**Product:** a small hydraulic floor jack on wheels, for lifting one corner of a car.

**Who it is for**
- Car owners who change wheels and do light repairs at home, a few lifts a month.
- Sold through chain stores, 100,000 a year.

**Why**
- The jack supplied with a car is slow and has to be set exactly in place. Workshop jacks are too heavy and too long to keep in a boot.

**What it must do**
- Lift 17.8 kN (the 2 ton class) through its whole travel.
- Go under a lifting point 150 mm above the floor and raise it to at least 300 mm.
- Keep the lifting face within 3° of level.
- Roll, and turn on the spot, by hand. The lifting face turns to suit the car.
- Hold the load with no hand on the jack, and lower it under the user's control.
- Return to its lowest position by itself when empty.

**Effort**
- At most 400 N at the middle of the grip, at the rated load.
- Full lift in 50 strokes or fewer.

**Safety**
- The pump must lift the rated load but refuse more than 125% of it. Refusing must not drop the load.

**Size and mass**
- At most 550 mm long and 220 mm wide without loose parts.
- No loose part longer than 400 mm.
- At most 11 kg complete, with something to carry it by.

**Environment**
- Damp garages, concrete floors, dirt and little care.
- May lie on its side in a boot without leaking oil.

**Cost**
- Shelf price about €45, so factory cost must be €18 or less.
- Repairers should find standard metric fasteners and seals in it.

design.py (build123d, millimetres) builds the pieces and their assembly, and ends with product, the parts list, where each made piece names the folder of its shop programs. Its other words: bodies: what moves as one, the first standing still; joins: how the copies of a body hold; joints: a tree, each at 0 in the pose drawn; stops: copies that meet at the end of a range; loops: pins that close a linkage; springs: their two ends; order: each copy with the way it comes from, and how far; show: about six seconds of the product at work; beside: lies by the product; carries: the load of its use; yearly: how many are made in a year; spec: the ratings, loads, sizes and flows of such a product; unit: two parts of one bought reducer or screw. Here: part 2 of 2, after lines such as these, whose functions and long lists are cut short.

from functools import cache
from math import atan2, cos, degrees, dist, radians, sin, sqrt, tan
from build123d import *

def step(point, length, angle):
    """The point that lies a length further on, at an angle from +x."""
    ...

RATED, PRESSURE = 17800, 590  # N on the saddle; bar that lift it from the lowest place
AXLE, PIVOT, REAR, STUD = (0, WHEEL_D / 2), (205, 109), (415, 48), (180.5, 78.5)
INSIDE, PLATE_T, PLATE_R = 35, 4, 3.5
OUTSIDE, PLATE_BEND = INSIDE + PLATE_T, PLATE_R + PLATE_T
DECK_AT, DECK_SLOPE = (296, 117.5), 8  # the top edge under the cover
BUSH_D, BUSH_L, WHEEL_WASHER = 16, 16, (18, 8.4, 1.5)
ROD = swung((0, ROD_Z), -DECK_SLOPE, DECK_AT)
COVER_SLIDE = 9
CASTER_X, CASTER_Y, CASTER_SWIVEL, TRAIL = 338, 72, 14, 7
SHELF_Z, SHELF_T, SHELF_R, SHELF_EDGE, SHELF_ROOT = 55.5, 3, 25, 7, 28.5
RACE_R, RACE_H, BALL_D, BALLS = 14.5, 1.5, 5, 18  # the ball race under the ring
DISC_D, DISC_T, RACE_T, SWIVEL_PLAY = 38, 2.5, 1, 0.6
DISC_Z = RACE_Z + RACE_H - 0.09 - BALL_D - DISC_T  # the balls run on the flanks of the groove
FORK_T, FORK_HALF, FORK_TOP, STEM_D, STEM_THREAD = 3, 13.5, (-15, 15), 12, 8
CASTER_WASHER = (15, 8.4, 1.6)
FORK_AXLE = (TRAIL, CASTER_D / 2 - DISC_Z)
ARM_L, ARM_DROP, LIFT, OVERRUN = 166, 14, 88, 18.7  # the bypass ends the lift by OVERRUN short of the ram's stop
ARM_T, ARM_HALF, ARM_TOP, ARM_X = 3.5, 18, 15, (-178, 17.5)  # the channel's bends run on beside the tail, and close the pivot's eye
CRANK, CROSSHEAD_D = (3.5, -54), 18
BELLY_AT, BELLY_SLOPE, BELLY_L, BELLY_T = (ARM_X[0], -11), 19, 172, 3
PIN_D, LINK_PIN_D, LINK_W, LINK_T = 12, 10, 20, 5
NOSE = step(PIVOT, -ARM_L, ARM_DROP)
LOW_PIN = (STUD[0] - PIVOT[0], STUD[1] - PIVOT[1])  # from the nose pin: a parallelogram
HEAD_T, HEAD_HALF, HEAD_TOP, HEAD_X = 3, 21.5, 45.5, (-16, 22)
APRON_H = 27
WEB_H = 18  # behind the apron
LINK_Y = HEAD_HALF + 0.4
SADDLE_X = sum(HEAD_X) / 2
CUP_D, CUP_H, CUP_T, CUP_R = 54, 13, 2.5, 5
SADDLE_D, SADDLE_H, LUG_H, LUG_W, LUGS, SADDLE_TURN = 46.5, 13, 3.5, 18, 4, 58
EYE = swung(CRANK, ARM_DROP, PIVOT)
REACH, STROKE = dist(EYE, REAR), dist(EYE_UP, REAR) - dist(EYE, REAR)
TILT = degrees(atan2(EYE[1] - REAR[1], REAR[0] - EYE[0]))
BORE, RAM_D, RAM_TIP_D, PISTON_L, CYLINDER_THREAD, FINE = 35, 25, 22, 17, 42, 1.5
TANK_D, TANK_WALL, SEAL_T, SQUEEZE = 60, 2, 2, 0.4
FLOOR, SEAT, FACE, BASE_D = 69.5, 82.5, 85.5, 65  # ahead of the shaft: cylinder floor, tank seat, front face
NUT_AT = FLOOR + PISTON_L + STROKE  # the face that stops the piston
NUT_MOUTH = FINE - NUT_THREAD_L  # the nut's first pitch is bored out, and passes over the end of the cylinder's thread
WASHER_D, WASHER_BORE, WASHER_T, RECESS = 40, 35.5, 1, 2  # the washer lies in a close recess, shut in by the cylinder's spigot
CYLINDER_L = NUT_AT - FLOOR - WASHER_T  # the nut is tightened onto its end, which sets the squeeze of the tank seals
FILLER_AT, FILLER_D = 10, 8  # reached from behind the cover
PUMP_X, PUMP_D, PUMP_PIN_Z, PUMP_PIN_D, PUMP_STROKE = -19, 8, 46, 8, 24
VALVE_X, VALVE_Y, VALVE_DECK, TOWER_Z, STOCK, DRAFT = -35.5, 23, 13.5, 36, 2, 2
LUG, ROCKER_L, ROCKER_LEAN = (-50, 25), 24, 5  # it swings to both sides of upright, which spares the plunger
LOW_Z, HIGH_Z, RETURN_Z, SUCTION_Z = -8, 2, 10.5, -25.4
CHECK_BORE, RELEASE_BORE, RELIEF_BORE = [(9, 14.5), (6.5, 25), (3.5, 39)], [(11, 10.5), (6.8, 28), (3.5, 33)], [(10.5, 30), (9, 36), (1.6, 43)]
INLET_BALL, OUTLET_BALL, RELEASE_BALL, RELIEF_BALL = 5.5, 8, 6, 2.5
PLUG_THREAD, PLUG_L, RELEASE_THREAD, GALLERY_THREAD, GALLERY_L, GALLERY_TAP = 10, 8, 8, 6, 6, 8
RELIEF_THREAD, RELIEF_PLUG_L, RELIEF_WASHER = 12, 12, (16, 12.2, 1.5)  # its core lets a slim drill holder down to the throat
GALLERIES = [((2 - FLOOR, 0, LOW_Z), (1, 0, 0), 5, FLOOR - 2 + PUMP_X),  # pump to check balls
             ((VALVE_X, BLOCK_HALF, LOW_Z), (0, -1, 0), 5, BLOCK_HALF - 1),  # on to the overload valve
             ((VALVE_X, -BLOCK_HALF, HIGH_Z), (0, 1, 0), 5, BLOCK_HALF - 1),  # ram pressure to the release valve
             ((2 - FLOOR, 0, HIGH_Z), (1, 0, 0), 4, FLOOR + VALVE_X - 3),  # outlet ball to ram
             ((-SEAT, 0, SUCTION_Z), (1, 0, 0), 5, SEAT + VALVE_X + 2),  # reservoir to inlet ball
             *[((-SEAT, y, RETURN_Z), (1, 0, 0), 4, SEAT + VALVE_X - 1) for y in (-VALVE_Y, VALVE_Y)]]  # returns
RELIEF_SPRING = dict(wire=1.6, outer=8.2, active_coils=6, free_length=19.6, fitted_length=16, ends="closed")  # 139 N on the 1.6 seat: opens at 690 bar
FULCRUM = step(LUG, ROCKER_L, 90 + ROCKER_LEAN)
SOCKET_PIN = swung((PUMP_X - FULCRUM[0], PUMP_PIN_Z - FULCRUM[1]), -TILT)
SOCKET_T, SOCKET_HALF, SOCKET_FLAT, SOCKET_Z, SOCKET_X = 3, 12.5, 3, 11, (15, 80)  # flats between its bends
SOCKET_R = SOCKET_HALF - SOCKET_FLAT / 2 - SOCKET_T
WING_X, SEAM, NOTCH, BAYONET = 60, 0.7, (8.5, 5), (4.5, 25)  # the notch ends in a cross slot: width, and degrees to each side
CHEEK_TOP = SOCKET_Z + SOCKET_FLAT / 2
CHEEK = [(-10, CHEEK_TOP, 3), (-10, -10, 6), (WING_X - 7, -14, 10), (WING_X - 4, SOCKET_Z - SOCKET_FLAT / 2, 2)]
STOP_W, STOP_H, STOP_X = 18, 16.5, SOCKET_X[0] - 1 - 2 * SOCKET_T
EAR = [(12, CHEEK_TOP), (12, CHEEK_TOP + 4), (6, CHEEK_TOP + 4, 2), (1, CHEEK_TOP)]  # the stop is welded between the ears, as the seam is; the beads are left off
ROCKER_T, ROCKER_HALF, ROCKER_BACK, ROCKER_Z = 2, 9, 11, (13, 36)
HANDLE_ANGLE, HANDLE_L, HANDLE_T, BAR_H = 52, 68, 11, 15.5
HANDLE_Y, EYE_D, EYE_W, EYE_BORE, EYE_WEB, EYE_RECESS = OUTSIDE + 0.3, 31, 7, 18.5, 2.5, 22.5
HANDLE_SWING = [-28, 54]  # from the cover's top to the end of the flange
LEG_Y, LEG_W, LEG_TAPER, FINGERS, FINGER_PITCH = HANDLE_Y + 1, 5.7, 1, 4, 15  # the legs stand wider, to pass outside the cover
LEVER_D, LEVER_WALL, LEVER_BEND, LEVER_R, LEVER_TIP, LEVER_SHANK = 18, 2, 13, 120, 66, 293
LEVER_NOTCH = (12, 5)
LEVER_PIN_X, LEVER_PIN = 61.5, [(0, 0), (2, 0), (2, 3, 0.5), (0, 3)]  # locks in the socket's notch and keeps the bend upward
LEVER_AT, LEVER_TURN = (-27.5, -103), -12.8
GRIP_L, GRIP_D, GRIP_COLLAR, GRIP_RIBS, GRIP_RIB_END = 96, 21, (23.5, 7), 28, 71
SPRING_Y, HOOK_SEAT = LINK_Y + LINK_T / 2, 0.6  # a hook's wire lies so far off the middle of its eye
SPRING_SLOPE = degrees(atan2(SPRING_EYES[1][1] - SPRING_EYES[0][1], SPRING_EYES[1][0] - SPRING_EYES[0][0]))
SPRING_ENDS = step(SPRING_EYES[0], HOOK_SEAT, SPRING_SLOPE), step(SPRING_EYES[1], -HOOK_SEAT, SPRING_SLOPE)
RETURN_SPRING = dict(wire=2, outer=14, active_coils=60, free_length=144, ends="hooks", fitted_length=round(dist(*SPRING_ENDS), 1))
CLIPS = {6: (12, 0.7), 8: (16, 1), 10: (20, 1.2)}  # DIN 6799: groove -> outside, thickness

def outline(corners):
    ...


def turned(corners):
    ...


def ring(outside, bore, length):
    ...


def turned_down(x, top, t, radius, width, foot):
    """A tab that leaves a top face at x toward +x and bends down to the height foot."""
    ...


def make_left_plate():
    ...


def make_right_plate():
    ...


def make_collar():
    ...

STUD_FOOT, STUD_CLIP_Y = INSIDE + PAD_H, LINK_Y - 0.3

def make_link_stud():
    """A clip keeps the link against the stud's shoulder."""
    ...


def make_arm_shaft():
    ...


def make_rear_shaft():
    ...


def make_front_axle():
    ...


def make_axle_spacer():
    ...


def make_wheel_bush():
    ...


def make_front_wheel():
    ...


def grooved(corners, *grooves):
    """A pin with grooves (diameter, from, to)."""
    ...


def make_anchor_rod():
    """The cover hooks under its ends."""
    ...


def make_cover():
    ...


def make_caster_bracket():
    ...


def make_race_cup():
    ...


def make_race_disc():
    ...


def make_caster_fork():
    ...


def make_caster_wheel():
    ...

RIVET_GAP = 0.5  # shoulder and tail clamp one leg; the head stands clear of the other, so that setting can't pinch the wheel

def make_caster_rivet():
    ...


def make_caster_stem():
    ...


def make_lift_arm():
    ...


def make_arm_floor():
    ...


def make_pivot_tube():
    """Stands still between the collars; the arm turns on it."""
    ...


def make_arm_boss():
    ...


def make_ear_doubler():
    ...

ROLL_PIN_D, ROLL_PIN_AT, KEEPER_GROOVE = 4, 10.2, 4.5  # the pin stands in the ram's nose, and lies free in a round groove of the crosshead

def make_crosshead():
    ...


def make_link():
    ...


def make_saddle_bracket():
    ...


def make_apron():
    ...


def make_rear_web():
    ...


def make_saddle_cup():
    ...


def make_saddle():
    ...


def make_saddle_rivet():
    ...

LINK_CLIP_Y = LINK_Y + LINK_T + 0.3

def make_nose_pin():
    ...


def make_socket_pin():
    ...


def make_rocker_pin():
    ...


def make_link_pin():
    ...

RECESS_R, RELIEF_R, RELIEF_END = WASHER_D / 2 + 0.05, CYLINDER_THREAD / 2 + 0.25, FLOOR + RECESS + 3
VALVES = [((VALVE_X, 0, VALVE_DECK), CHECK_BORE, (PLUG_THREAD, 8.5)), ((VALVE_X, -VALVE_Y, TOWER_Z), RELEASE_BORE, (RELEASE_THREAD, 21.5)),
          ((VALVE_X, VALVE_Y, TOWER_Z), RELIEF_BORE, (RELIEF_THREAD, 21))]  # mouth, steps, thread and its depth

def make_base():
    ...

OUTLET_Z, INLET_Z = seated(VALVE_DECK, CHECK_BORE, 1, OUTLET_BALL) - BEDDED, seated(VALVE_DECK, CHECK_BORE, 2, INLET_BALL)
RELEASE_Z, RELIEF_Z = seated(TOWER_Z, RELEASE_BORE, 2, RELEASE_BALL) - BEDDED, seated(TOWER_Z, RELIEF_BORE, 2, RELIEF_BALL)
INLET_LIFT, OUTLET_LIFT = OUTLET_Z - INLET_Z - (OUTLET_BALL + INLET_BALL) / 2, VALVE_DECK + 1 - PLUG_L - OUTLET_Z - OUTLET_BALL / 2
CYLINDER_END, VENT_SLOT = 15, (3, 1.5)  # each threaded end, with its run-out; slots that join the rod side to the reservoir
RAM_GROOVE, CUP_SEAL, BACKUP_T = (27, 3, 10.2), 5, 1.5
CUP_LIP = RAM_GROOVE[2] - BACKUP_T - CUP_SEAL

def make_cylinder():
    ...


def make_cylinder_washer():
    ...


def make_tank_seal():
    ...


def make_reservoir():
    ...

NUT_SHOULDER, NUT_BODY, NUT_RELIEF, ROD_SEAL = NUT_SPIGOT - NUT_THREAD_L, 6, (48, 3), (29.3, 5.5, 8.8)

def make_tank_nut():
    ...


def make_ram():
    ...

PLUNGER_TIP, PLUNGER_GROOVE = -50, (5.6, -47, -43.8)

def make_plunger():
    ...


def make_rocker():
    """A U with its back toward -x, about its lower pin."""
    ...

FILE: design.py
def make_socket():
    top, low = SOCKET_Z + SOCKET_HALF, SOCKET_Z - SOCKET_FLAT / 2
    with BuildPart() as part:
        with BuildSketch(Plane.YZ.offset(SOCKET_X[0])):  # the barrel
            with Locations((0, SOCKET_Z)):
                RectangleRounded(2 * SOCKET_HALF, 2 * SOCKET_HALF, SOCKET_R + SOCKET_T)
                RectangleRounded(2 * (SOCKET_HALF - SOCKET_T), 2 * (SOCKET_HALF - SOCKET_T), SOCKET_R, mode=Mode.SUBTRACT)
                Rectangle(SEAM, SOCKET_HALF, align=(Align.CENTER, Align.MAX), mode=Mode.SUBTRACT)
        extrude(amount=SOCKET_X[1] - SOCKET_X[0])
        with Locations((WING_X, 0, low)):
            Box(100, 40, 40, align=(Align.MAX, Align.CENTER, Align.MAX), mode=Mode.SUBTRACT)
        for y in (-SOCKET_HALF, SOCKET_HALF - SOCKET_T):  # the cheeks
            with BuildSketch(Plane.XZ.offset(y)):
                add(outline([*CHEEK, (WING_X, low), (WING_X, CHEEK_TOP), *EAR]))
                with Locations((0, 0), SOCKET_PIN):
                    Circle(PUMP_PIN_D / 2, mode=Mode.SUBTRACT)
            extrude(amount=SOCKET_T, dir=(0, -1, 0))
        add(Rot(0, 0, 180) * turned_down(-SOCKET_X[0], top, SOCKET_T, SOCKET_T, SOCKET_FLAT, top - STOP_H))  # the stop
        with BuildSketch(Plane.YZ.offset(STOP_X)):
            with Locations((0, top - 2 * SOCKET_T)):
                RectangleRounded(STOP_W, STOP_H - 2 * SOCKET_T, 2, align=(Align.CENTER, Align.MAX))
        extrude(amount=SOCKET_T)
        with BuildSketch(Plane.XY.offset(top)):
            with Locations((SOCKET_X[1], 0)):
                Rectangle(2 * NOTCH[0], NOTCH[1])
        extrude(amount=-2 * SOCKET_T, mode=Mode.SUBTRACT)
        for s in (-1, 1):  # the bayonet's cross slot
            with BuildSketch(Plane.XZ.offset(s * SOCKET_FLAT / 2)):
                with Locations((SOCKET_X[1] - NOTCH[0] + BAYONET[0] / 2, top - SOCKET_T / 2)):
                    Rectangle(BAYONET[0], 2 * SOCKET_T)
            revolve(axis=Axis((0, -s * SOCKET_FLAT / 2, CHEEK_TOP), (s, 0, 0)), revolution_arc=BAYONET[1], mode=Mode.SUBTRACT)
    return part.part


ADJUSTER_L, SLOT = 7, (1.6, 1.8)


def adjuster_section(d=RELIEF_THREAD):
    tip = RELIEF_THREAD / 2 - 1
    return [(0, 0), (tip, 0), (d / 2, d / 2 - tip), (d / 2, ADJUSTER_L), (0, ADJUSTER_L)]


def make_overload_screw():
    with BuildPart() as part:
        add(turned(adjuster_section()))
        with Locations((0, 0, ADJUSTER_L)):
            Box(2 * RELIEF_THREAD, SLOT[0], 2 * SLOT[1], mode=Mode.SUBTRACT)
    return part.part


CAP_T = 2.2
SPRING_CAP = [(0, 0.9), (1.56, 0), (2.2, 0), (4, 1, 0.3), (4, CAP_T, 0.3), (2.3, CAP_T), (2.3, CAP_T + 3, 0.5), (0, CAP_T + 3)]
CAP_Z = RELIEF_Z + RELIEF_BALL / 2 / sin(radians(60)) - 0.9


def make_spring_cap():
    return turned(SPRING_CAP)


RELEASE_GROOVE, RELEASE_PIN_Z = (8.4, 17, 19.3), 27.3  # the pin turns under the head of the socket's pin


def release_section(d=RELEASE_THREAD, stock=0):
    return [(0, -stock), (2.5, -stock, 0.4), (2.5, 3), (d / 2, 3 + d / 2 - 2.5), (d / 2, 15), (4.9, 15), (5.45, 15.8), (5.45, 32, 0.8), (0, 32)]


def make_release_screw():
    with BuildPart() as part:
        add(grooved(release_section(), RELEASE_GROOVE))
        with Locations(Plane((0, 0, RELEASE_PIN_Z), z_dir=(1, 0, 0))):
            Hole(ROLL_PIN_D / 2)
    return part.part


FILLER_PLUG = [(0, 1), (2, 1), (2.2, -7), (3.4, -7), (FILLER_D / 2 + 0.8, -3.2), (FILLER_D / 2 + 0.3, -2.4), (FILLER_D / 2 + 0.3, 0), (6.5, 0), (6.5, 2.5, 1), (0, 2.5)]


def make_filler_plug():
    """Seals the reservoir, so that the jack may lie any way up; the air over the oil expands as the ram goes out."""
    return turned(FILLER_PLUG)  # its bead catches behind the wall


def make_overload_spring():
    return ring(RELIEF_SPRING["outer"], RELIEF_SPRING["outer"] - 2 * RELIEF_SPRING["wire"], RELIEF_SPRING["fitted_length"])


def make_return_spring():
    wire, outer, length = (RETURN_SPRING[size] for size in ("wire", "outer", "fitted_length"))
    mean = outer - wire
    with BuildPart() as part:
        add(Pos(0, 0, mean - wire) * ring(outer, mean - wire, length - 2 * (mean - wire)))
        with Locations(Plane((0, 0, mean / 2), x_dir=(1, 0, 0), z_dir=(0, 1, 0)), Plane((0, 0, length - mean / 2), x_dir=(1, 0, 0), z_dir=(0, -1, 0))):
            Torus(mean / 2, wire / 2, major_angle=240, align=None)
        Box(2 * outer, 2 * outer, length, align=(Align.CENTER, Align.CENTER, Align.MIN), mode=Mode.INTERSECT)
    return part.part


# ---- Handles
HANDLE_BUSH_L = EYE_WEB + 2
HANDLE_BUSH = [(6.1, 0), (EYE_BORE / 2 - 0.15, 0), (EYE_BORE / 2 - 0.15, EYE_WEB + 0.5), (10.9, EYE_WEB + 0.5), (10.9, HANDLE_BUSH_L), (6.1, HANDLE_BUSH_L)]


def make_handle_bush():
    return turned(HANDLE_BUSH)


def eye_bore():
    """The stepped hole of the eye at +y."""
    return Plane((0, HANDLE_Y, 0), z_dir=(0, 1, 0)) * turned([(0, -1), (EYE_BORE / 2, -1), (EYE_BORE / 2, EYE_WEB), (EYE_RECESS / 2, EYE_WEB),
                                                             (EYE_RECESS / 2 + 0.4, EYE_W + 1), (0, EYE_W + 1)])


def make_carry_handle():
    inner, outer, bar = LEG_Y, LEG_Y + LEG_W, HANDLE_L - BAR_H
    half = [(HANDLE_L, outer - LEG_TAPER, 7), (32, outer, 50), (6, outer), (6, inner), (bar, inner, 2.5)]
    with BuildPart() as part:
        with BuildSketch() as plan:
            add(outline(half + [(x, -y, *r) for x, y, *r in half[::-1]]))
            with Locations((bar - 10, 0)), GridLocations(1, FINGER_PITCH, 1, FINGERS):
                Circle(11.8, mode=Mode.SUBTRACT)
            fillet([v for v in plan.vertices() if abs(v.X - bar) < 0.01 and abs(v.Y) < FINGERS * FINGER_PITCH / 2], 3)
        extrude(amount=HANDLE_T / 2, dir=(0, 0, 1))
        draft(part.faces().filter_by(Axis.Z, reverse=True), Plane.XY, DRAFT)
        fillet([e for e in part.edges().group_by(Axis.Z)[-1] if e.center().X > 7], 2.2)
        with BuildSketch(Plane.XY.offset(HANDLE_T / 2)):  # the bar is cored from both sides
            with Locations((HANDLE_L - 7.3, 0)):
                RectangleRounded(9.6, 2 * (inner - 1), 3)
        extrude(amount=1.3 - HANDLE_T / 2, taper=4, mode=Mode.SUBTRACT)
        mirror(about=Plane.XY)
        with BuildSketch(Plane.XY.offset(-HANDLE_T / 2)):  # the legs are cored from behind
            for s in (-1, 1):
                SlotArc(Line((17, s * (inner + LEG_W / 2)), (HANDLE_L - 7, s * (inner + (LEG_W - LEG_TAPER) / 2)), mode=Mode.PRIVATE), 1.8)
        extrude(amount=HANDLE_T - 3.5, taper=1.5, mode=Mode.SUBTRACT)
        eye = Plane((0, HANDLE_Y, 0), z_dir=(0, 1, 0)) * turned([(0, -0.1), (EYE_BORE / 2 + 1, -0.1), (EYE_D / 2, 0.3, 1), (EYE_D / 2, EYE_W - 0.4, 3), (EYE_RECESS / 2, EYE_W), (0, EYE_W)])
        add([eye, Rot(0, 0, 180) * eye])
        add([eye_bore(), Rot(0, 0, 180) * eye_bore()], mode=Mode.SUBTRACT)
    return part.part

def lever_path():
    with BuildLine() as path:
        tip = Line((0, 0), (LEVER_TIP, 0))
        bend = JernArc(tip @ 1, tip % 1, LEVER_R, LEVER_BEND)
        PolarLine(bend @ 1, LEVER_SHANK, LEVER_BEND)
    return path.wire()


def make_lever():
    with BuildPart() as part:
        with BuildSketch(Plane.YZ):
            Circle(LEVER_D / 2)
            Circle(LEVER_D / 2 - LEVER_WALL, mode=Mode.SUBTRACT)
        sweep(path=lever_path())
        with BuildSketch():
            SlotOverall(2 * LEVER_NOTCH[0], LEVER_NOTCH[1])
        extrude(amount=LEVER_D, both=True, mode=Mode.SUBTRACT)
    return part.part


def make_lever_pin():
    return turned(LEVER_PIN)


GRIP_BORE, GRIP_CAP = LEVER_D - 0.8, 2.5


def make_grip():
    r, (collar, collar_l) = GRIP_D / 2, GRIP_COLLAR
    with BuildPart() as part:
        add(turned([(0, 0), (collar / 2, 0, 0.6), (collar / 2, collar_l, 0.6), (r, collar_l), (r, GRIP_L, 3), (0, GRIP_L)]))
        with BuildSketch(Plane.XY.offset(collar_l)):
            with PolarLocations(r - 0.2, GRIP_RIBS):
                Circle(0.9)
        extrude(amount=GRIP_RIB_END - collar_l)
        Cylinder(GRIP_BORE / 2, GRIP_L - GRIP_CAP, align=(Align.CENTER, Align.CENTER, Align.MIN), mode=Mode.SUBTRACT)
    return part.part


# ---- Bought parts
def nut(d, flats, height):
    r, edge = flats / sqrt(3), flats * 0.062
    with BuildPart() as part:
        with BuildSketch():
            RegularPolygon(r, 6)
        extrude(amount=height)
        add(turned([(d / 2, 0), (flats / 2, 0), (r + 0.01, edge), (r + 0.01, height - edge), (flats / 2, height), (d / 2, height)]), mode=Mode.INTERSECT)
    return part.part


def clip(groove):
    outside, t = CLIPS[groove]
    with BuildPart() as part:
        add(ring(outside, groove, t))
        Box(outside, 0.84 * groove, 3 * t, align=(Align.MIN, Align.CENTER, Align.CENTER), mode=Mode.SUBTRACT)
    return part.part


def o_ring(bore, cord):
    return Torus((bore + cord) / 2, cord / 2)


def backup_ring(outside, bore, t):
    with BuildPart() as part:
        add(ring(outside, bore, t))
        with Locations(Location((outside / 2, 0, t / 2), (30, 0, 0))):  # the scarf cut
            Box(outside, 6 * t, 0.1, mode=Mode.SUBTRACT)
    return part.part

def cup_seal(root, bore, height):
    """A U-cup with its lips, as they stand free, at z = 0."""
    a, b = root / 2, bore / 2
    return turned([(a - 0.4, 0), (a + 0.9, 0), ((a + b) / 2, 0.6 * height, 0.4), (b - 0.9, 0), (b + 0.4, 0), (b - 0.05, 0.6 * height), (b - 0.05, height), (a + 0.05, height), (a + 0.05, 0.6 * height)])


def socket_plug(d, length, collar=None):
    """collar: its diameter and height, if it has one."""
    top = [(0, collar[1]), (collar[0] / 2, collar[1]), (collar[0] / 2, 0)] if collar else [(0, 0)]
    with BuildPart() as part:
        add(turned([*top, (d / 2, 0), (d / 2, 0.75 - length), (d / 2 - 0.75, -length), (0, -length)]))
        with BuildSketch(Plane.XY.offset(top[0][1])):
            RegularPolygon(d / 4, 6, major_radius=False)
        extrude(amount=-d / 2, mode=Mode.SUBTRACT)
    return part.part


def side(point, angle=0):
    """A place in the side view, turned by an angle there."""
    return Location((point[0], 0, point[1]), (0, -angle, 0))


def across(point, y, way=None):
    """A place at y with its z axis across the jack: outward, or along way."""
    return Location((point[0], y, point[1]), (-90 if (way or y) > 0 else 90, 0, 0))


ARM, HEAD, UNIT, DECK = side(PIVOT, ARM_DROP), side(NOSE), side(REAR, -TILT), side(DECK_AT, -DECK_SLOPE)
SIDES = (-1, 1)
STEMS = [Location((CASTER_X, s * CASTER_Y, DISC_Z), (0, 0, CASTER_SWIVEL)) for s in SIDES]
LEVER = Location((*LEVER_AT, LEVER_D / 2), (0, 0, LEVER_TURN)) * Rot(0, -0.54, 0)


def ahead(length):
    """A place on the ram's axis, with z toward the front."""
    return UNIT * Location((-length, 0, 0), (0, -90, 0))


def valve(y, z):
    return UNIT * Pos(VALVE_X, y, z)


if __name__ == "__main__":
    collar, stud, bracket, link = make_collar(), make_link_stud(), make_caster_bracket(), make_link()
    wheel, bush, handle_bush, doubler, socket_pin = make_front_wheel(), make_wheel_bush(), make_handle_bush(), make_ear_doubler(), make_socket_pin()
    fork, disc, stem, caster_wheel, caster_rivet = make_caster_fork(), make_race_disc(), make_caster_stem(), make_caster_wheel(), make_caster_rivet()
    race_cup, arm_boss, tank_seal, spring = make_race_cup(), make_arm_boss(), make_tank_seal(), make_return_spring()
    m8, m12, m12_thin, race_ball = nut(8, 13, 6.8), nut(12, 18, 10.8), nut(12, 18, 6), Sphere(BALL_D / 2)
    plunger_at, pump_pins = UNIT * side((PUMP_X, PUMP_PIN_Z)), (FULCRUM, (PUMP_X, PUMP_PIN_Z))
    release_at = valve(-VALVE_Y, RELEASE_Z + RELEASE_BALL / 2)
    spring_at = side(SPRING_ENDS[0], SPRING_SLOPE - 90) * Rot(0, 0, 90)
    assembly = Compound(children=[
        across((0, 0), -INSIDE) * make_left_plate(),  # Left plate-1
        across((0, 0), INSIDE, -1) * make_right_plate(),  # Right plate-1
        *[across(p, s * INSIDE, -s) * collar for s in SIDES for p in (PIVOT, REAR)],  # Collar
        *[across(STUD, s * STUD_FOOT, -s) * stud for s in SIDES],  # Link stud
        *[Location((CASTER_X, s * CASTER_Y, SHELF_Z), (0, 0, 90 + 90 * s)) * bracket for s in SIDES],  # Caster bracket
        across(PIVOT, 0) * make_arm_shaft(),  # Arm shaft-1
        across(REAR, 0) * make_rear_shaft(),  # Rear shaft-1
        *[across(PIVOT, s * OUTSIDE) * handle_bush for s in SIDES],  # Handle bush
        *[across(PIVOT, s * (OUTSIDE + HANDLE_BUSH_L)) * m12_thin for s in SIDES],  # Arm shaft nut
        *[across(REAR, s * OUTSIDE) * ring(20, 13, 2) for s in SIDES],  # Rear shaft washer
        *[across(REAR, s * (OUTSIDE + 2)) * Rot(0, 0, 30) * m12 for s in SIDES],  # Rear shaft nut
        across(AXLE, 0) * make_front_axle(),  # Front axle-1
        across(AXLE, INSIDE, -1) * make_axle_spacer(),  # Axle spacer-1
        *[across(AXLE, s * OUTSIDE) * bush for s in SIDES],  # Wheel bush
        *[across(AXLE, s * (OUTSIDE + 0.3)) * wheel for s in SIDES],  # Front wheel
        *[across(AXLE, s * (OUTSIDE + BUSH_L)) * ring(*WHEEL_WASHER) for s in SIDES],  # Wheel washer
        *[across(AXLE, s * (OUTSIDE + BUSH_L + WHEEL_WASHER[2])) * m8 for s in SIDES],  # Wheel nut
        across(ROD, 0) * make_anchor_rod(),  # Anchor rod-1
        DECK * make_cover(),  # Cover-1
        side(PIVOT, HANDLE_ANGLE) * make_carry_handle(),  # Carry handle-1
        *[at * fork for at in STEMS],  # Caster fork
        *[at * disc for at in STEMS],  # Race disc
        *[at * Pos(0, 0, SHELF_Z - DISC_Z) * race_cup for at in STEMS],  # Race cup
        *[at * Pos(*step((0, 0), RACE_R, k * 360 / BALLS), DISC_T + BALL_D / 2) * race_ball for at in STEMS for k in range(BALLS)],  # Race ball
        *[Pos(at.position) * Pos(0, 0, -FORK_T - SWIVEL_PLAY) * stem for at in STEMS],  # Caster stem
        *[at * Pos(0, 0, SHELF_Z - DISC_Z) * ring(*CASTER_WASHER) for at in STEMS],  # Caster washer
        *[at * Pos(0, 0, SHELF_Z - DISC_Z + CASTER_WASHER[2]) * m8 for at in STEMS],  # Caster nut
        *[at * across(FORK_AXLE, 0) * caster_wheel for at in STEMS],  # Caster wheel
        *[at * across(FORK_AXLE, FORK_HALF + RIVET_GAP, -1) * caster_rivet for at in STEMS],  # Caster rivet
        ARM * make_lift_arm(),  # Lift arm-1
        ARM * side(step(BELLY_AT, 2, -BELLY_SLOPE), -BELLY_SLOPE) * make_arm_floor(),  # Arm floor-1
        across(PIVOT, 0) * make_pivot_tube(),  # Pivot tube-1
        *[across(PIVOT, s * ARM_HALF) * arm_boss for s in SIDES],  # Arm boss
        *[ARM * side(CRANK, -BELLY_SLOPE) * across((0, 0), s * (ARM_HALF - ARM_T), -s) * doubler for s in SIDES],  # Ear doubler
        *[Pos(0, s * SPRING_Y, 0) * spring_at * spring for s in SIDES],  # Return spring
        *[side(STUD, ARM_DROP) * across((0, 0), s * SPRING_Y + LINK_T / 2, -1) * link for s in SIDES],  # Link
        HEAD * make_saddle_bracket(),  # Saddle bracket-1
        HEAD * side((HEAD_X[0], HEAD_TOP - HEAD_T - APRON_H / 2), -90) * make_apron(),  # Apron-1
        HEAD * side((HEAD_X[1], HEAD_TOP - HEAD_T - WEB_H / 2), 90) * make_rear_web(),  # Rear web-1
        HEAD * across(LOW_PIN, 0) * make_link_pin(),  # Link pin-1
        *[HEAD * across(LOW_PIN, s * LINK_CLIP_Y) * Rot(0, 0, 90 * s) * clip(8) for s in SIDES],  # Link clip
        *[across(STUD, s * STUD_CLIP_Y, -s) * clip(8) for s in SIDES],  # Stud clip
        across(NOSE, -HEAD_HALF, 1) * make_nose_pin(),  # Nose pin-1
        across(NOSE, HEAD_HALF + 0.3) * clip(10),  # Nose clip-1
        HEAD * Pos(SADDLE_X, 0, HEAD_TOP) * make_saddle_cup(),  # Saddle cup-1
        HEAD * Location((SADDLE_X, 0, HEAD_TOP + CUP_T), (0, 0, SADDLE_TURN)) * make_saddle(),  # Saddle-1
        HEAD * Location((SADDLE_X, 0, HEAD_TOP + 2 * CUP_T + 0.3), (180, 0, 0)) * make_saddle_rivet(),  # Saddle rivet-1
        UNIT * make_base(),  # Base-1
        ahead(FLOOR) * make_cylinder_washer(),  # Cylinder washer-1
        ahead(FLOOR + WASHER_T + CYLINDER_L / 2) * make_cylinder(),  # Cylinder-1
        *[ahead(x) * tank_seal for x in (SEAT, NUT_AT + NUT_SHOULDER - SEAL_T)],  # Tank seal
        ahead(SEAT + SEAL_T - SQUEEZE) * make_reservoir(),  # Reservoir-1
        ahead(SEAT + SEAL_T - SQUEEZE + FILLER_AT) * Location((TANK_D / 2, 0, 0), (0, 90, 0)) * make_filler_plug(),  # Filler plug-1
        ahead(NUT_AT) * make_tank_nut(),  # Tank nut-1
        ahead(NUT_AT + sum(ROD_SEAL[1:]) / 2) * o_ring(RAM_D, 2.5),  # Rod seal-1
        ahead(FLOOR) * make_ram(),  # Ram-1
        ahead(FLOOR + CUP_LIP) * cup_seal(RAM_GROOVE[0], BORE, CUP_SEAL),  # Ram seal-1
        ahead(FLOOR + CUP_LIP + CUP_SEAL) * backup_ring(BORE, RAM_GROOVE[0], BACKUP_T),  # Ram backup ring-1
        ahead(REACH) * across((0, 0), 0) * make_crosshead(),  # Crosshead-1
        UNIT * Pos(-REACH - ROLL_PIN_AT, 0, -RAM_TIP_D / 2) * ring(ROLL_PIN_D, 2.4, RAM_TIP_D),  # Crosshead pin-1
        plunger_at * make_plunger(),  # Plunger-1
        plunger_at * Pos(0, 0, PLUNGER_GROOVE[1] + 1.1) * o_ring(5.5, 1.5),  # Plunger seal-1
        plunger_at * Pos(0, 0, PLUNGER_GROOVE[2] - 1) * backup_ring(PUMP_D, PLUNGER_GROOVE[0], 1),  # Plunger backup ring-1
        UNIT * side(LUG, ROCKER_LEAN) * make_rocker(),  # Rocker-1
        UNIT * side(FULCRUM, TILT) * make_socket(),  # Socket-1
        *[UNIT * across(p, -SOCKET_HALF, 1) * socket_pin for p in pump_pins],  # Socket pin
        UNIT * across(LUG, -ROCKER_HALF, 1) * make_rocker_pin(),  # Rocker pin-1
        *[UNIT * across(p, half + 0.3) * Rot(0, 0, 90) * clip(6) for p, half in zip((*pump_pins, LUG), (SOCKET_HALF, SOCKET_HALF, ROCKER_HALF))],  # Pump clip
        valve(0, INLET_Z) * Sphere(INLET_BALL / 2),  # Inlet ball-1
        valve(0, OUTLET_Z) * Sphere(OUTLET_BALL / 2),  # Outlet ball-1
        valve(0, VALVE_DECK) * ring(14, PLUG_THREAD + 0.2, 1),  # Plug washer-1
        valve(0, VALVE_DECK + 1) * socket_plug(PLUG_THREAD, PLUG_L, (14, 3)),  # Valve plug-1
        valve(VALVE_Y, TOWER_Z) * ring(*RELIEF_WASHER),  # Overload washer-1
        valve(VALVE_Y, TOWER_Z + RELIEF_WASHER[2]) * socket_plug(RELIEF_THREAD, RELIEF_PLUG_L, (17, 3)),  # Overload plug-1
        *[UNIT * Plane(at, z_dir=-Vector(way)).offset(-0.5).location * socket_plug(GALLERY_THREAD, GALLERY_L) for at, way, *_ in GALLERIES[:3]],  # Gallery plug
        valve(VALVE_Y, RELIEF_Z) * Sphere(RELIEF_BALL / 2),  # Overload ball-1
        valve(VALVE_Y, CAP_Z) * make_spring_cap(),  # Spring cap-1
        valve(VALVE_Y, CAP_Z + CAP_T) * make_overload_spring(),  # Overload spring-1
        valve(VALVE_Y, CAP_Z + CAP_T + RELIEF_SPRING["fitted_length"]) * make_overload_screw(),  # Overload screw-1
        valve(-VALVE_Y, RELEASE_Z) * Sphere(RELEASE_BALL / 2),  # Release ball-1
        release_at * make_release_screw(),  # Release screw-1
        release_at * Pos(0, 0, sum(RELEASE_GROOVE[1:]) / 2) * o_ring(8.1, 1.6),  # Release seal-1
        release_at * Location((-9, 0, RELEASE_PIN_Z), (0, 90, 0)) * ring(ROLL_PIN_D, 2.4, 18),  # Release pin-1
        LEVER * make_lever(),  # Lever-1
        LEVER * Location((LEVER_PIN_X, LEVER_D / 2, 0), (-90, 0, 0)) * make_lever_pin(),  # Lever pin-1
        LEVER * Plane(lever_path() @ 1, z_dir=lever_path() % 1).offset(GRIP_CAP - GRIP_L).location * make_grip(),  # Grip-1
    ])

RED, BLACK, ZINC, BARE = "#d8141e paint", "black paint", "zinc steel", "steel"
S235, S355, DC01, C10C, BORON, CRMO = "mild steel S235", "structural steel S355", "steel DC01", "cold-heading steel C10C", "bolt steel 23MnB4", "alloy steel 42CrMo4"
CASED, NBR, POM, BLACKENED, RUBBER = "case-hardening steel 16MnCr5", "rubber NBR", "acetal (POM)", "blackened steel", "black rubber"
MADE = {"Left plate": (S355, RED), "Right plate": (S355, RED), "Collar": (S355, RED), "Link stud": (CASED, RED), "Caster bracket": (S355, RED),
        "Arm shaft": (CRMO, ZINC), "Rear shaft": (CRMO, ZINC), "Front axle": (BORON, ZINC), "Axle spacer": (S355, ZINC), "Anchor rod": (C10C, ZINC), "Cover": (DC01, BLACK),
        "Front wheel": ("cast iron", "#242426 paint"), "Wheel bush": (BORON, ZINC), "Handle bush": (C10C, ZINC), "Carry handle": ("PP", "#ffe800 plastic"),
        "Caster fork": (S355, ZINC), "Race disc": (CASED, BLACKENED), "Race cup": (CASED, BLACKENED), "Caster stem": (BORON, ZINC),
        "Caster wheel": ("cast iron", "#242426 paint"), "Caster rivet": (C10C, ZINC),
        "Lift arm": (S355, RED), "Arm floor": (S355, RED), "Arm boss": (S355, RED), "Pivot tube": (CRMO, BLACKENED), "Ear doubler": (S355, RED),
        "Return spring": ("spring steel", BARE), "Link": (S355, BLACK), "Saddle bracket": (S355, BLACK), "Apron": (S355, BLACK), "Rear web": (S355, BLACK),
        "Link pin": (CASED, BLACK), "Nose pin": (BORON, BLACKENED), "Saddle cup": (S355, BLACK), "Saddle": (S355, BLACK), "Saddle rivet": (C10C, BLACKENED),
        "Base": ("ductile iron", RED), "Cylinder": (CRMO, BARE), "Cylinder washer": ("copper", "copper"), "Reservoir": (S235, RED), "Tank seal": (NBR, RUBBER),
        "Filler plug": (NBR, RUBBER), "Tank nut": ("ductile iron", RED), "Ram": ("steel C45", BARE), "Crosshead": (CRMO, BLACKENED),
        "Plunger": (BORON, BARE), "Rocker": (S355, RED), "Socket": (S355, RED), "Socket pin": (BORON, ZINC), "Rocker pin": (BORON, ZINC),
        "Spring cap": (C10C, BARE), "Overload spring": ("spring steel", BARE), "Overload screw": (C10C, BARE), "Release screw": (CASED, ZINC),
        "Lever": (S355, RED),
        "Lever pin": (C10C, RED), "Grip": (NBR, "#2b2b2b rubber")}
BOUGHT = {"Arm shaft nut": "ISO4035 M12", "Rear shaft nut": "ISO4032 M12", "Wheel nut": "ISO4032 M8", "Caster nut": "ISO4032 M8",
          "Race ball": "BALL 5", "Inlet ball": "BALL 5.5", "Release ball": "BALL 6", "Outlet ball": "BALL 8", "Overload ball": "BALL 2.5",
          "Link clip": "DIN6799 8", "Stud clip": "DIN6799 8", "Nose clip": "DIN6799 10", "Pump clip": "DIN6799 6"}

SUNDRIES = {"Rod seal": ("ORING 25x2.5", NBR, RUBBER), "Ram seal": ("U-cup piston seal UHS 27x35x5, polyurethane 93 Shore A", "TPU", RUBBER),
            "Plunger seal": ("ORING 5.5x1.5", NBR, RUBBER), "Release seal": ("ORING 8.1x1.6", NBR, RUBBER),
            "Ram backup ring": ("backup ring 27x35x1.5, scarf cut", POM, "white plastic"), "Plunger backup ring": ("backup ring 5.6x8x1, scarf cut", POM, "white plastic"),
            "Wheel washer": ("washer NF E25-514 M 8, 8.4x18x1.5", "steel C45", ZINC), "Caster washer": ("washer ISO7092 8, 300 HV", "steel C45", ZINC),
            "Valve plug": ("screw plug DIN908 M10x1, class 10.9", BORON, ZINC), "Plug washer": ("copper sealing ring DIN7603 10x14x1", "copper", "copper"),
            "Overload plug": ("screw plug DIN908 M12x1.5", BORON, ZINC), "Overload washer": ("copper sealing ring DIN7603 12x16x1.5", "copper", "copper"),
            "Gallery plug": ("taper plug M6x1 x 6 with hexagon socket, coated with sealant", BORON, ZINC), "Rear shaft washer": ("washer ISO7092 12, 300 HV", "steel C45", ZINC),
            "Crosshead pin": ("spring pin ISO8752 4x22", "spring steel", BLACKENED), "Release pin": ("spring pin ISO8752 4x18", "spring steel", BLACKENED)}
PIECES = {**{name: {"folder": name.lower().replace(" ", "_"), "material": m, "finish": f} for name, (m, f) in MADE.items()},
          **{name: {"bought": b} for name, b in BOUGHT.items()},
          **{name: {"bought": b, "material": m, "finish": f} for name, (b, m, f) in SUNDRIES.items()}}


def at(place, *point):
    return list((place * Pos(*point)).position)


def way(place, *direction):
    return list((place * Pos(*direction)).position - place.position)


def xyz(point, y=0):
    return [point[0], y, point[1]]


def copies(name, *numbers):
    return [f"{name}-{n}" for n in numbers]


def ones(*names):
    return [f"{name}-1" for name in names]


def joint(name, kind, on, point, axis, **more):
    return {"name": name, "type": kind, "on": on, "moves": name, "at": point, "axis": axis, **more}


def put(names, source=None, travel=60, **more):
    return {"put": [names] if isinstance(names, str) else names, **({"from": source, "travel": travel} if source else {}), **more}


def thread(male, d, pitch, start, end):
    return {"male": male, "d": d, "pitch": pitch, "from": list(start), "to": list(end)}


PIECES["Cylinder"]["threads"] = [thread(True, CYLINDER_THREAD, FINE, (0, 0, s * CYLINDER_L / 2), (0, 0, s * (CYLINDER_L / 2 - CYLINDER_END))) for s in SIDES]

PIECES["Tank nut"]["threads"] = [thread(False, CYLINDER_THREAD, FINE, (0, 0, NUT_MOUTH), (0, 0, -NUT_RELIEF[1]))]
PIECES["Base"]["threads"] = [thread(False, CYLINDER_THREAD, FINE, (-SEAT, 0, 0), (-RELIEF_END, 0, 0)),
                             *[thread(False, d, pitch, (x, y, z - start), (x, y, z - depth))
                               for ((x, y, z), _, (d, depth)), pitch, start in zip(VALVES, (1, 1.25, FINE), (0, RELEASE_BORE[0][1], 0))]]
PIECES["Gallery plug"]["threads"] = [thread(True, GALLERY_THREAD, 1, (0, 0, 0), (0, 0, -GALLERY_L))]
PIECES["Valve plug"]["threads"] = [thread(True, PLUG_THREAD, 1, (0, 0, 0), (0, 0, -PLUG_L))]
PIECES["Overload plug"]["threads"] = [thread(True, RELIEF_THREAD, FINE, (0, 0, 0), (0, 0, -RELIEF_PLUG_L))]
PIECES["Overload screw"]["threads"] = [thread(True, RELIEF_THREAD, FINE, (0, 0, 0), (0, 0, ADJUSTER_L))]
PIECES["Release screw"]["threads"] = [thread(True, RELEASE_THREAD, 1.25, (0, 0, 3), (0, 0, 15.5))]
for name in ("Caster rivet", "Saddle rivet"):
    PIECES[name]["set"] = True
for name in ("Ram backup ring", "Plunger backup ring"):
    PIECES[name]["flexible"] = True

Y, UP, DOWN = [0, 1, 0], [0, 0, 1], [0, 0, -1]
LEFT, RIGHT = [0, -1, 0], Y
FORWARD, REARWARD, TOP = way(UNIT, -1, 0, 0), way(UNIT, 1, 0, 0), way(UNIT, 0, 0, 1)
ON_ARM = ["Arm floor-1"] + [c for name in ("Ear doubler", "Arm boss") for c in copies(name, 1, 2)]
RAM_PORT = at(UNIT, 1 - FLOOR, 0, HIGH_Z)
PAIR = ((1, -1, "left"), (2, 1, "right"))
PUMPING = [move for k in range(1, 4) for move in ({"move": {"plunger": PUMP_STROKE}, "seconds": 0.5}, {"move": {"plunger": 0, "arm": k * (LIFT - OVERRUN) / 3}, "seconds": 0.8})]

product = {
    "name": "Hydraulic trolley jack, 2 ton", "yearly": 100000, "pieces": PIECES,
    "bodies": {  # the race balls roll, and the clipped pins are free in both their eyes
        "frame": ones("Left plate", "Right plate"),
        "arm": ["Lift arm-1", *ON_ARM],
        "head": ones("Saddle bracket", "Apron", "Rear web", "Link pin", "Nose pin", "Nose clip", "Saddle cup", "Saddle rivet") + copies("Link clip", 1, 2),
        "saddle": ["Saddle-1"], "handle": ["Carry handle-1"],
        "unit": ones("Base", "Cylinder washer", "Cylinder", "Reservoir", "Filler plug", "Tank nut", "Rod seal", "Overload spring", "Overload screw")
        + ones("Plug washer", "Valve plug", "Overload washer", "Overload plug") + copies("Tank seal", 1, 2) + copies("Gallery plug", 1, 2, 3),
        "ram": ones("Ram", "Ram seal", "Ram backup ring", "Crosshead", "Crosshead pin"),
        "plunger": ones("Plunger", "Plunger seal", "Plunger backup ring"),
        "rocker": ["Rocker-1", "Rocker pin-1", "Pump clip-3"],
        "socket": ["Socket-1", *copies("Socket pin", 1, 2), *copies("Pump clip", 1, 2)],
        "release": ones("Release screw", "Release seal", "Release pin"),
        "release ball": ["Release ball-1"], "inlet": ["Inlet ball-1"], "outlet": ["Outlet ball-1"], "overload": ones("Overload ball", "Spring cap"),
        **{f"{name} link": [f"Link-{n}"] for n, s, name in PAIR},
        **{f"{name} wheel": [f"Front wheel-{n}"] for n, s, name in PAIR},
        **{f"{name} caster": [f"Caster fork-{n}", f"Race disc-{n}", f"Caster rivet-{n}"] for n, s, name in PAIR},
        **{f"{name} caster wheel": [f"Caster wheel-{n}"] for n, s, name in PAIR}},
    "joins": [  # MIG welds, but the lever's pin is projection welded; the eight nuts (M8: 12 Nm) and the overload screw are set with thread locker, which is no piece
        *[[c, f"{name.title()} plate-1", "weld"] for n, s, name in PAIR for c in (*copies("Collar", 2 * n - 1, 2 * n), f"Link stud-{n}", f"Caster bracket-{n}")],
        *[[c, "Lift arm-1", "weld"] for c in ON_ARM],
        *[[c, "Saddle bracket-1", "weld"] for c in ones("Apron", "Rear web", "Link pin", "Saddle cup")],
        ["Lever pin-1", "Lever-1", "weld"], *[[f"Caster rivet-{n}", f"Caster fork-{n}", "stake"] for n in (1, 2)], ["Saddle rivet-1", "Saddle bracket-1", "stake"],
        *[[f"Link clip-{n}", "Link pin-1", "snap"] for n in (1, 2)], *[[f"Stud clip-{n}", f"Link stud-{n}", "snap"] for n in (1, 2)], ["Nose clip-1", "Nose pin-1", "snap"],
        *[[f"Pump clip-{n}", f"Socket pin-{n}", "snap"] for n in (1, 2)], ["Pump clip-3", "Rocker pin-1", "snap"],
        *[["Cover-1", f"{name.title()} plate-1", "snap"] for n, s, name in PAIR],
        ["Crosshead pin-1", "Ram-1", "press"], ["Release pin-1", "Release screw-1", "press"], ["Filler plug-1", "Reservoir-1", "press"], ["Grip-1", "Lever-1", "press"]],
    "joints": [
        joint("arm", "hinge", "frame", xyz(PIVOT), Y, range=[0, LIFT], holds_by="load"),  # it stands on the oil behind the outlet and release balls
        joint("head", "hinge", "arm", xyz(NOSE), Y),
        joint("saddle", "hinge", "head", at(HEAD, SADDLE_X, 0, HEAD_TOP), UP),
        joint("unit", "hinge", "frame", xyz(REAR), Y),
        joint("ram", "slide", "unit", xyz(EYE), FORWARD, range=[0, STROKE]),
        joint("plunger", "slide", "unit", at(UNIT, PUMP_X, 0, PUMP_PIN_Z), TOP, range=[0, PUMP_STROKE], holds_by=ones("Plunger seal", "Base")),
        joint("rocker", "hinge", "unit", at(UNIT, *xyz(LUG)), Y),
        joint("socket", "hinge", "rocker", at(UNIT, *xyz(FULCRUM)), Y, holds_by="hand"),
        joint("release", "screw", "unit", at(valve(-VALVE_Y, TOWER_Z), 0, 0, 0), TOP, pitch=1.25, range=[0, 3600], comes_out=True),  # one turn lowers the jack
        joint("release ball", "slide", "unit", at(valve(-VALVE_Y, RELEASE_Z), 0, 0, 0), TOP, range=[0, 1.25], after={"release": 360}, holds_by="load"),
        joint("inlet", "slide", "unit", at(valve(0, INLET_Z), 0, 0, 0), TOP, range=[0, INLET_LIFT], holds_by="load"),
        joint("outlet", "slide", "unit", at(valve(0, OUTLET_Z), 0, 0, 0), TOP, range=[0, OUTLET_LIFT], holds_by="load"),
        joint("overload", "slide", "unit", at(valve(VALVE_Y, RELIEF_Z), 0, 0, 0), TOP, range=[0, 0.4], holds_by="load"),
        joint("handle", "hinge", "frame", xyz(PIVOT), LEFT, range=HANDLE_SWING, holds_by="posed"),
        *[joint(f"{name} link", "hinge", "frame", xyz(STUD, s * LINK_Y), Y) for n, s, name in PAIR],
        *[joint(f"{name} wheel", "hinge", "frame", xyz(AXLE, s * (OUTSIDE + BUSH_L / 2)), Y) for n, s, name in PAIR],
        *[joint(f"{name} caster", "hinge", "frame", at(STEMS[n - 1], 0, 0, 0), UP) for n, s, name in PAIR],
        *[joint(f"{name} caster wheel", "hinge", f"{name} caster", at(STEMS[n - 1], *xyz(FORK_AXLE)), way(STEMS[n - 1], *Y)) for n, s, name in PAIR]],
    "loops": [{"between": ["ram", "arm"], "at": xyz(EYE), "axis": Y},
              {"between": ["socket", "plunger"], "at": at(UNIT, PUMP_X, 0, PUMP_PIN_Z), "axis": Y},
              *[{"between": [f"{name} link", "head"], "at": at(HEAD, *xyz(LOW_PIN, s * LINK_Y)), "axis": Y} for n, s, name in PAIR]],
    "stops": [{"joint": "arm", "at": 0, "between": ones("Ram", "Base")}, {"joint": "arm", "at": LIFT, "between": ones("Ram", "Tank nut")},
              {"joint": "plunger", "at": 0, "between": ones("Plunger", "Base")}, {"joint": "plunger", "at": PUMP_STROKE, "between": ones("Socket", "Rocker")},
              {"joint": "release", "at": 0, "between": ones("Release screw", "Release ball")},
              {"joint": "handle", "at": HANDLE_SWING[0], "between": ones("Carry handle", "Cover")},
              {"joint": "handle", "at": HANDLE_SWING[1], "between": ones("Carry handle", "Left plate")}],
    "springs": [*[{"copy": f"Return spring-{n}", "from": [f"{name} link", xyz(SPRING_ENDS[0], s * SPRING_Y)], "to": ["unit", xyz(SPRING_ENDS[1], s * SPRING_Y)]} for n, s, name in PAIR],
                {"copy": "Overload spring-1", "from": ["overload", at(valve(VALVE_Y, CAP_Z), 0, 0, CAP_T)],
                 "to": ["unit", at(valve(VALVE_Y, CAP_Z), 0, 0, CAP_T + RELIEF_SPRING["fitted_length"])]}],
    "beside": ones("Lever", "Lever pin", "Grip"),
    "order": [  # weldments are coated, and pivots greased, before they go in; each valve seat is coined by one blow on a ball of its size;
        # the unit is bled, filled with 90 ml and plugged with the ram in; the casters go on with the jack upside down, their balls in grease in the cup's groove
        {"group": "power unit", "steps": [
            put("Base-1"), put(ones("Inlet ball", "Release ball", "Overload ball"), TOP), put(ones("Outlet ball", "Spring cap"), TOP),
            put("Overload spring-1", TOP), put("Overload screw-1", TOP), put(ones("Plug washer", "Overload washer"), TOP), put(ones("Valve plug", "Overload plug"), TOP),
            put("Gallery plug-1", FORWARD), put("Gallery plug-2", RIGHT), put("Gallery plug-3", LEFT),
            {"group": "release", "steps": [put("Release screw-1"), put("Release seal-1", way(UNIT, *DOWN)), put("Release pin-1", FORWARD)]}, put("@release", TOP),
            put(ones("Cylinder washer", "Tank seal"), FORWARD),
            {"group": "ram", "steps": [put("Ram-1"), put("Ram backup ring-1", REARWARD), put("Ram seal-1", REARWARD)]},
            {"group": "cylinder", "steps": [put("Cylinder-1"), put("@ram", REARWARD, 150)]}, put("@cylinder", FORWARD),
            put("Reservoir-1", FORWARD, 140),
            {"group": "tank nut", "steps": [put("Tank nut-1"), put("Rod seal-1", FORWARD), put("Tank seal-2", REARWARD)]}, put("@tank nut", FORWARD, 80),
            {"group": "plunger", "steps": [put("Plunger-1"), put("Plunger backup ring-1", way(UNIT, *DOWN)), put("Plunger seal-1", way(UNIT, *DOWN))]}, put("@plunger", TOP),
            put("Rocker-1", TOP), put("Rocker pin-1", LEFT), put("Pump clip-3", way(UNIT, *DOWN), 7),
            put("Socket-1", TOP), put(copies("Socket pin", 1, 2), LEFT), put(copies("Pump clip", 1, 2), way(UNIT, *DOWN), 10), put("Filler plug-1", TOP)]},
        {"group": "head", "steps": [
            put("Saddle bracket-1"), put("Saddle cup-1", UP), put("Apron-1", [-1, 0, 0]), put("Rear web-1", [1, 0, 0]),
            put("Link pin-1", LEFT), put("Saddle-1", UP), put("Saddle rivet-1", UP)]},
        {"group": "arm", "steps": [
            put("Lift arm-1"), put(copies("Ear doubler", 1, 2), DOWN), *[put(f"Arm boss-{n}", [0, s, 0]) for n, s, name in PAIR],
            put("Arm floor-1", DOWN)]},
        *[{"group": f"{name} side", "steps": [
            put(f"{name.title()} plate-1"), put([*copies("Collar", 2 * n - 1, 2 * n), f"Link stud-{n}"], [0, -s, 0]), put(f"Caster bracket-{n}", [0, s, 0]),
            put(f"Link-{n}", [0, -s, 0]), put(f"Stud clip-{n}", [-1, 0, 0], 20)]} for n, s, name in PAIR],
        *[{"group": f"{name} caster", "steps": [
            put(f"Caster fork-{n}"), put(f"Race disc-{n}", UP), put(f"Caster stem-{n}", DOWN), put(f"Caster wheel-{n}", DOWN), put(f"Caster rivet-{n}", way(STEMS[n - 1], *Y))]}
          for n, s, name in PAIR],
        put("@arm"), put("Pivot tube-1", LEFT), put("@head", [-1, 0, 0]), put("Nose pin-1", LEFT), put("Nose clip-1", [-1, 0, 0], 20),
        put("@power unit", REARWARD), put("Crosshead-1", LEFT), put("Crosshead pin-1", way(UNIT, *DOWN)),
        put("Rear shaft-1", LEFT, 110), put("@left side", LEFT), put(ones("Front axle", "Anchor rod"), RIGHT), put("Axle spacer-1", RIGHT, 110), put("@right side", RIGHT),
        put(copies("Link clip", 1, 2), UP),
        *[s for n, y, name in PAIR for s in (
            put([f"Rear shaft washer-{n}", f"Wheel bush-{n}"], [0, y, 0]), put([f"Rear shaft nut-{n}", f"Front wheel-{n}"], [0, y, 0]),
            put(f"Wheel washer-{n}", [0, y, 0]), put(f"Wheel nut-{n}", [0, y, 0]))],
        put("Cover-1", path=[way(DECK, -COVER_SLIDE, 0, 0), way(DECK, 0, 0, 20)]),
        put("Carry handle-1", path=[xyz(step((0, 0), 14, 60)), xyz(step((0, 0), 40, 80))]), put("Arm shaft-1", LEFT, 110),
        *[s for n, y, name in PAIR for s in (
            put(f"Handle bush-{n}", [0, y, 0]), put(f"Arm shaft nut-{n}", [0, y, 0]), put(f"Race cup-{n}", DOWN),
            *[put(copies("Race ball", *range((n - 1) * BALLS + k, n * BALLS + 1, 2)), DOWN) for k in (1, 2)],
            put(f"@{name} caster", DOWN), put(f"Caster washer-{n}", UP), put(f"Caster nut-{n}", UP))],
        put(copies("Return spring", 1, 2), DOWN),
        {"group": "lever", "steps": [put("Lever-1"), put("Lever pin-1", way(LEVER, *Y)), put("Grip-1", way(LEVER * Rot(0, 0, LEVER_BEND), 1, 0, 0), GRIP_L + 10)]}, put("@lever", LEFT)],
    "show": [*PUMPING, {"move": {"release": 360}, "seconds": 0.6}, {"move": {"arm": 0}, "seconds": 1.5}],
    "carries": [{"on": ["Saddle-1"], "newtons": RATED}],
    "spec": {"size": [478, None, 165], "grams": 9770,
             "loads": [{"in": "Cylinder-1", "bar": PRESSURE}],
             "work": [{"drive": "ram", "by": "fluid", "out": "arm", "travel": LIFT}],  # the plunger drives the ram through the oil, 19 to 1
             "flows": [{"of": "oil", "in": at(UNIT, 2 - SEAT, 0, SUCTION_Z), "out": RAM_PORT, "bore": 1.5,  # pumping
                        "open": {"inlet": INLET_LIFT, "outlet": OUTLET_LIFT}, "shut": {"inlet": 0, "outlet": 0}},
                       {"of": "oil", "bar": PRESSURE, "in": RAM_PORT, "out": at(UNIT, 2 - SEAT, -VALVE_Y, RETURN_Z), "bore": 1.5,  # lowering
                        "open": {"release": 360, "release ball": 1.25}, "shut": {"release": 0}}]},
}
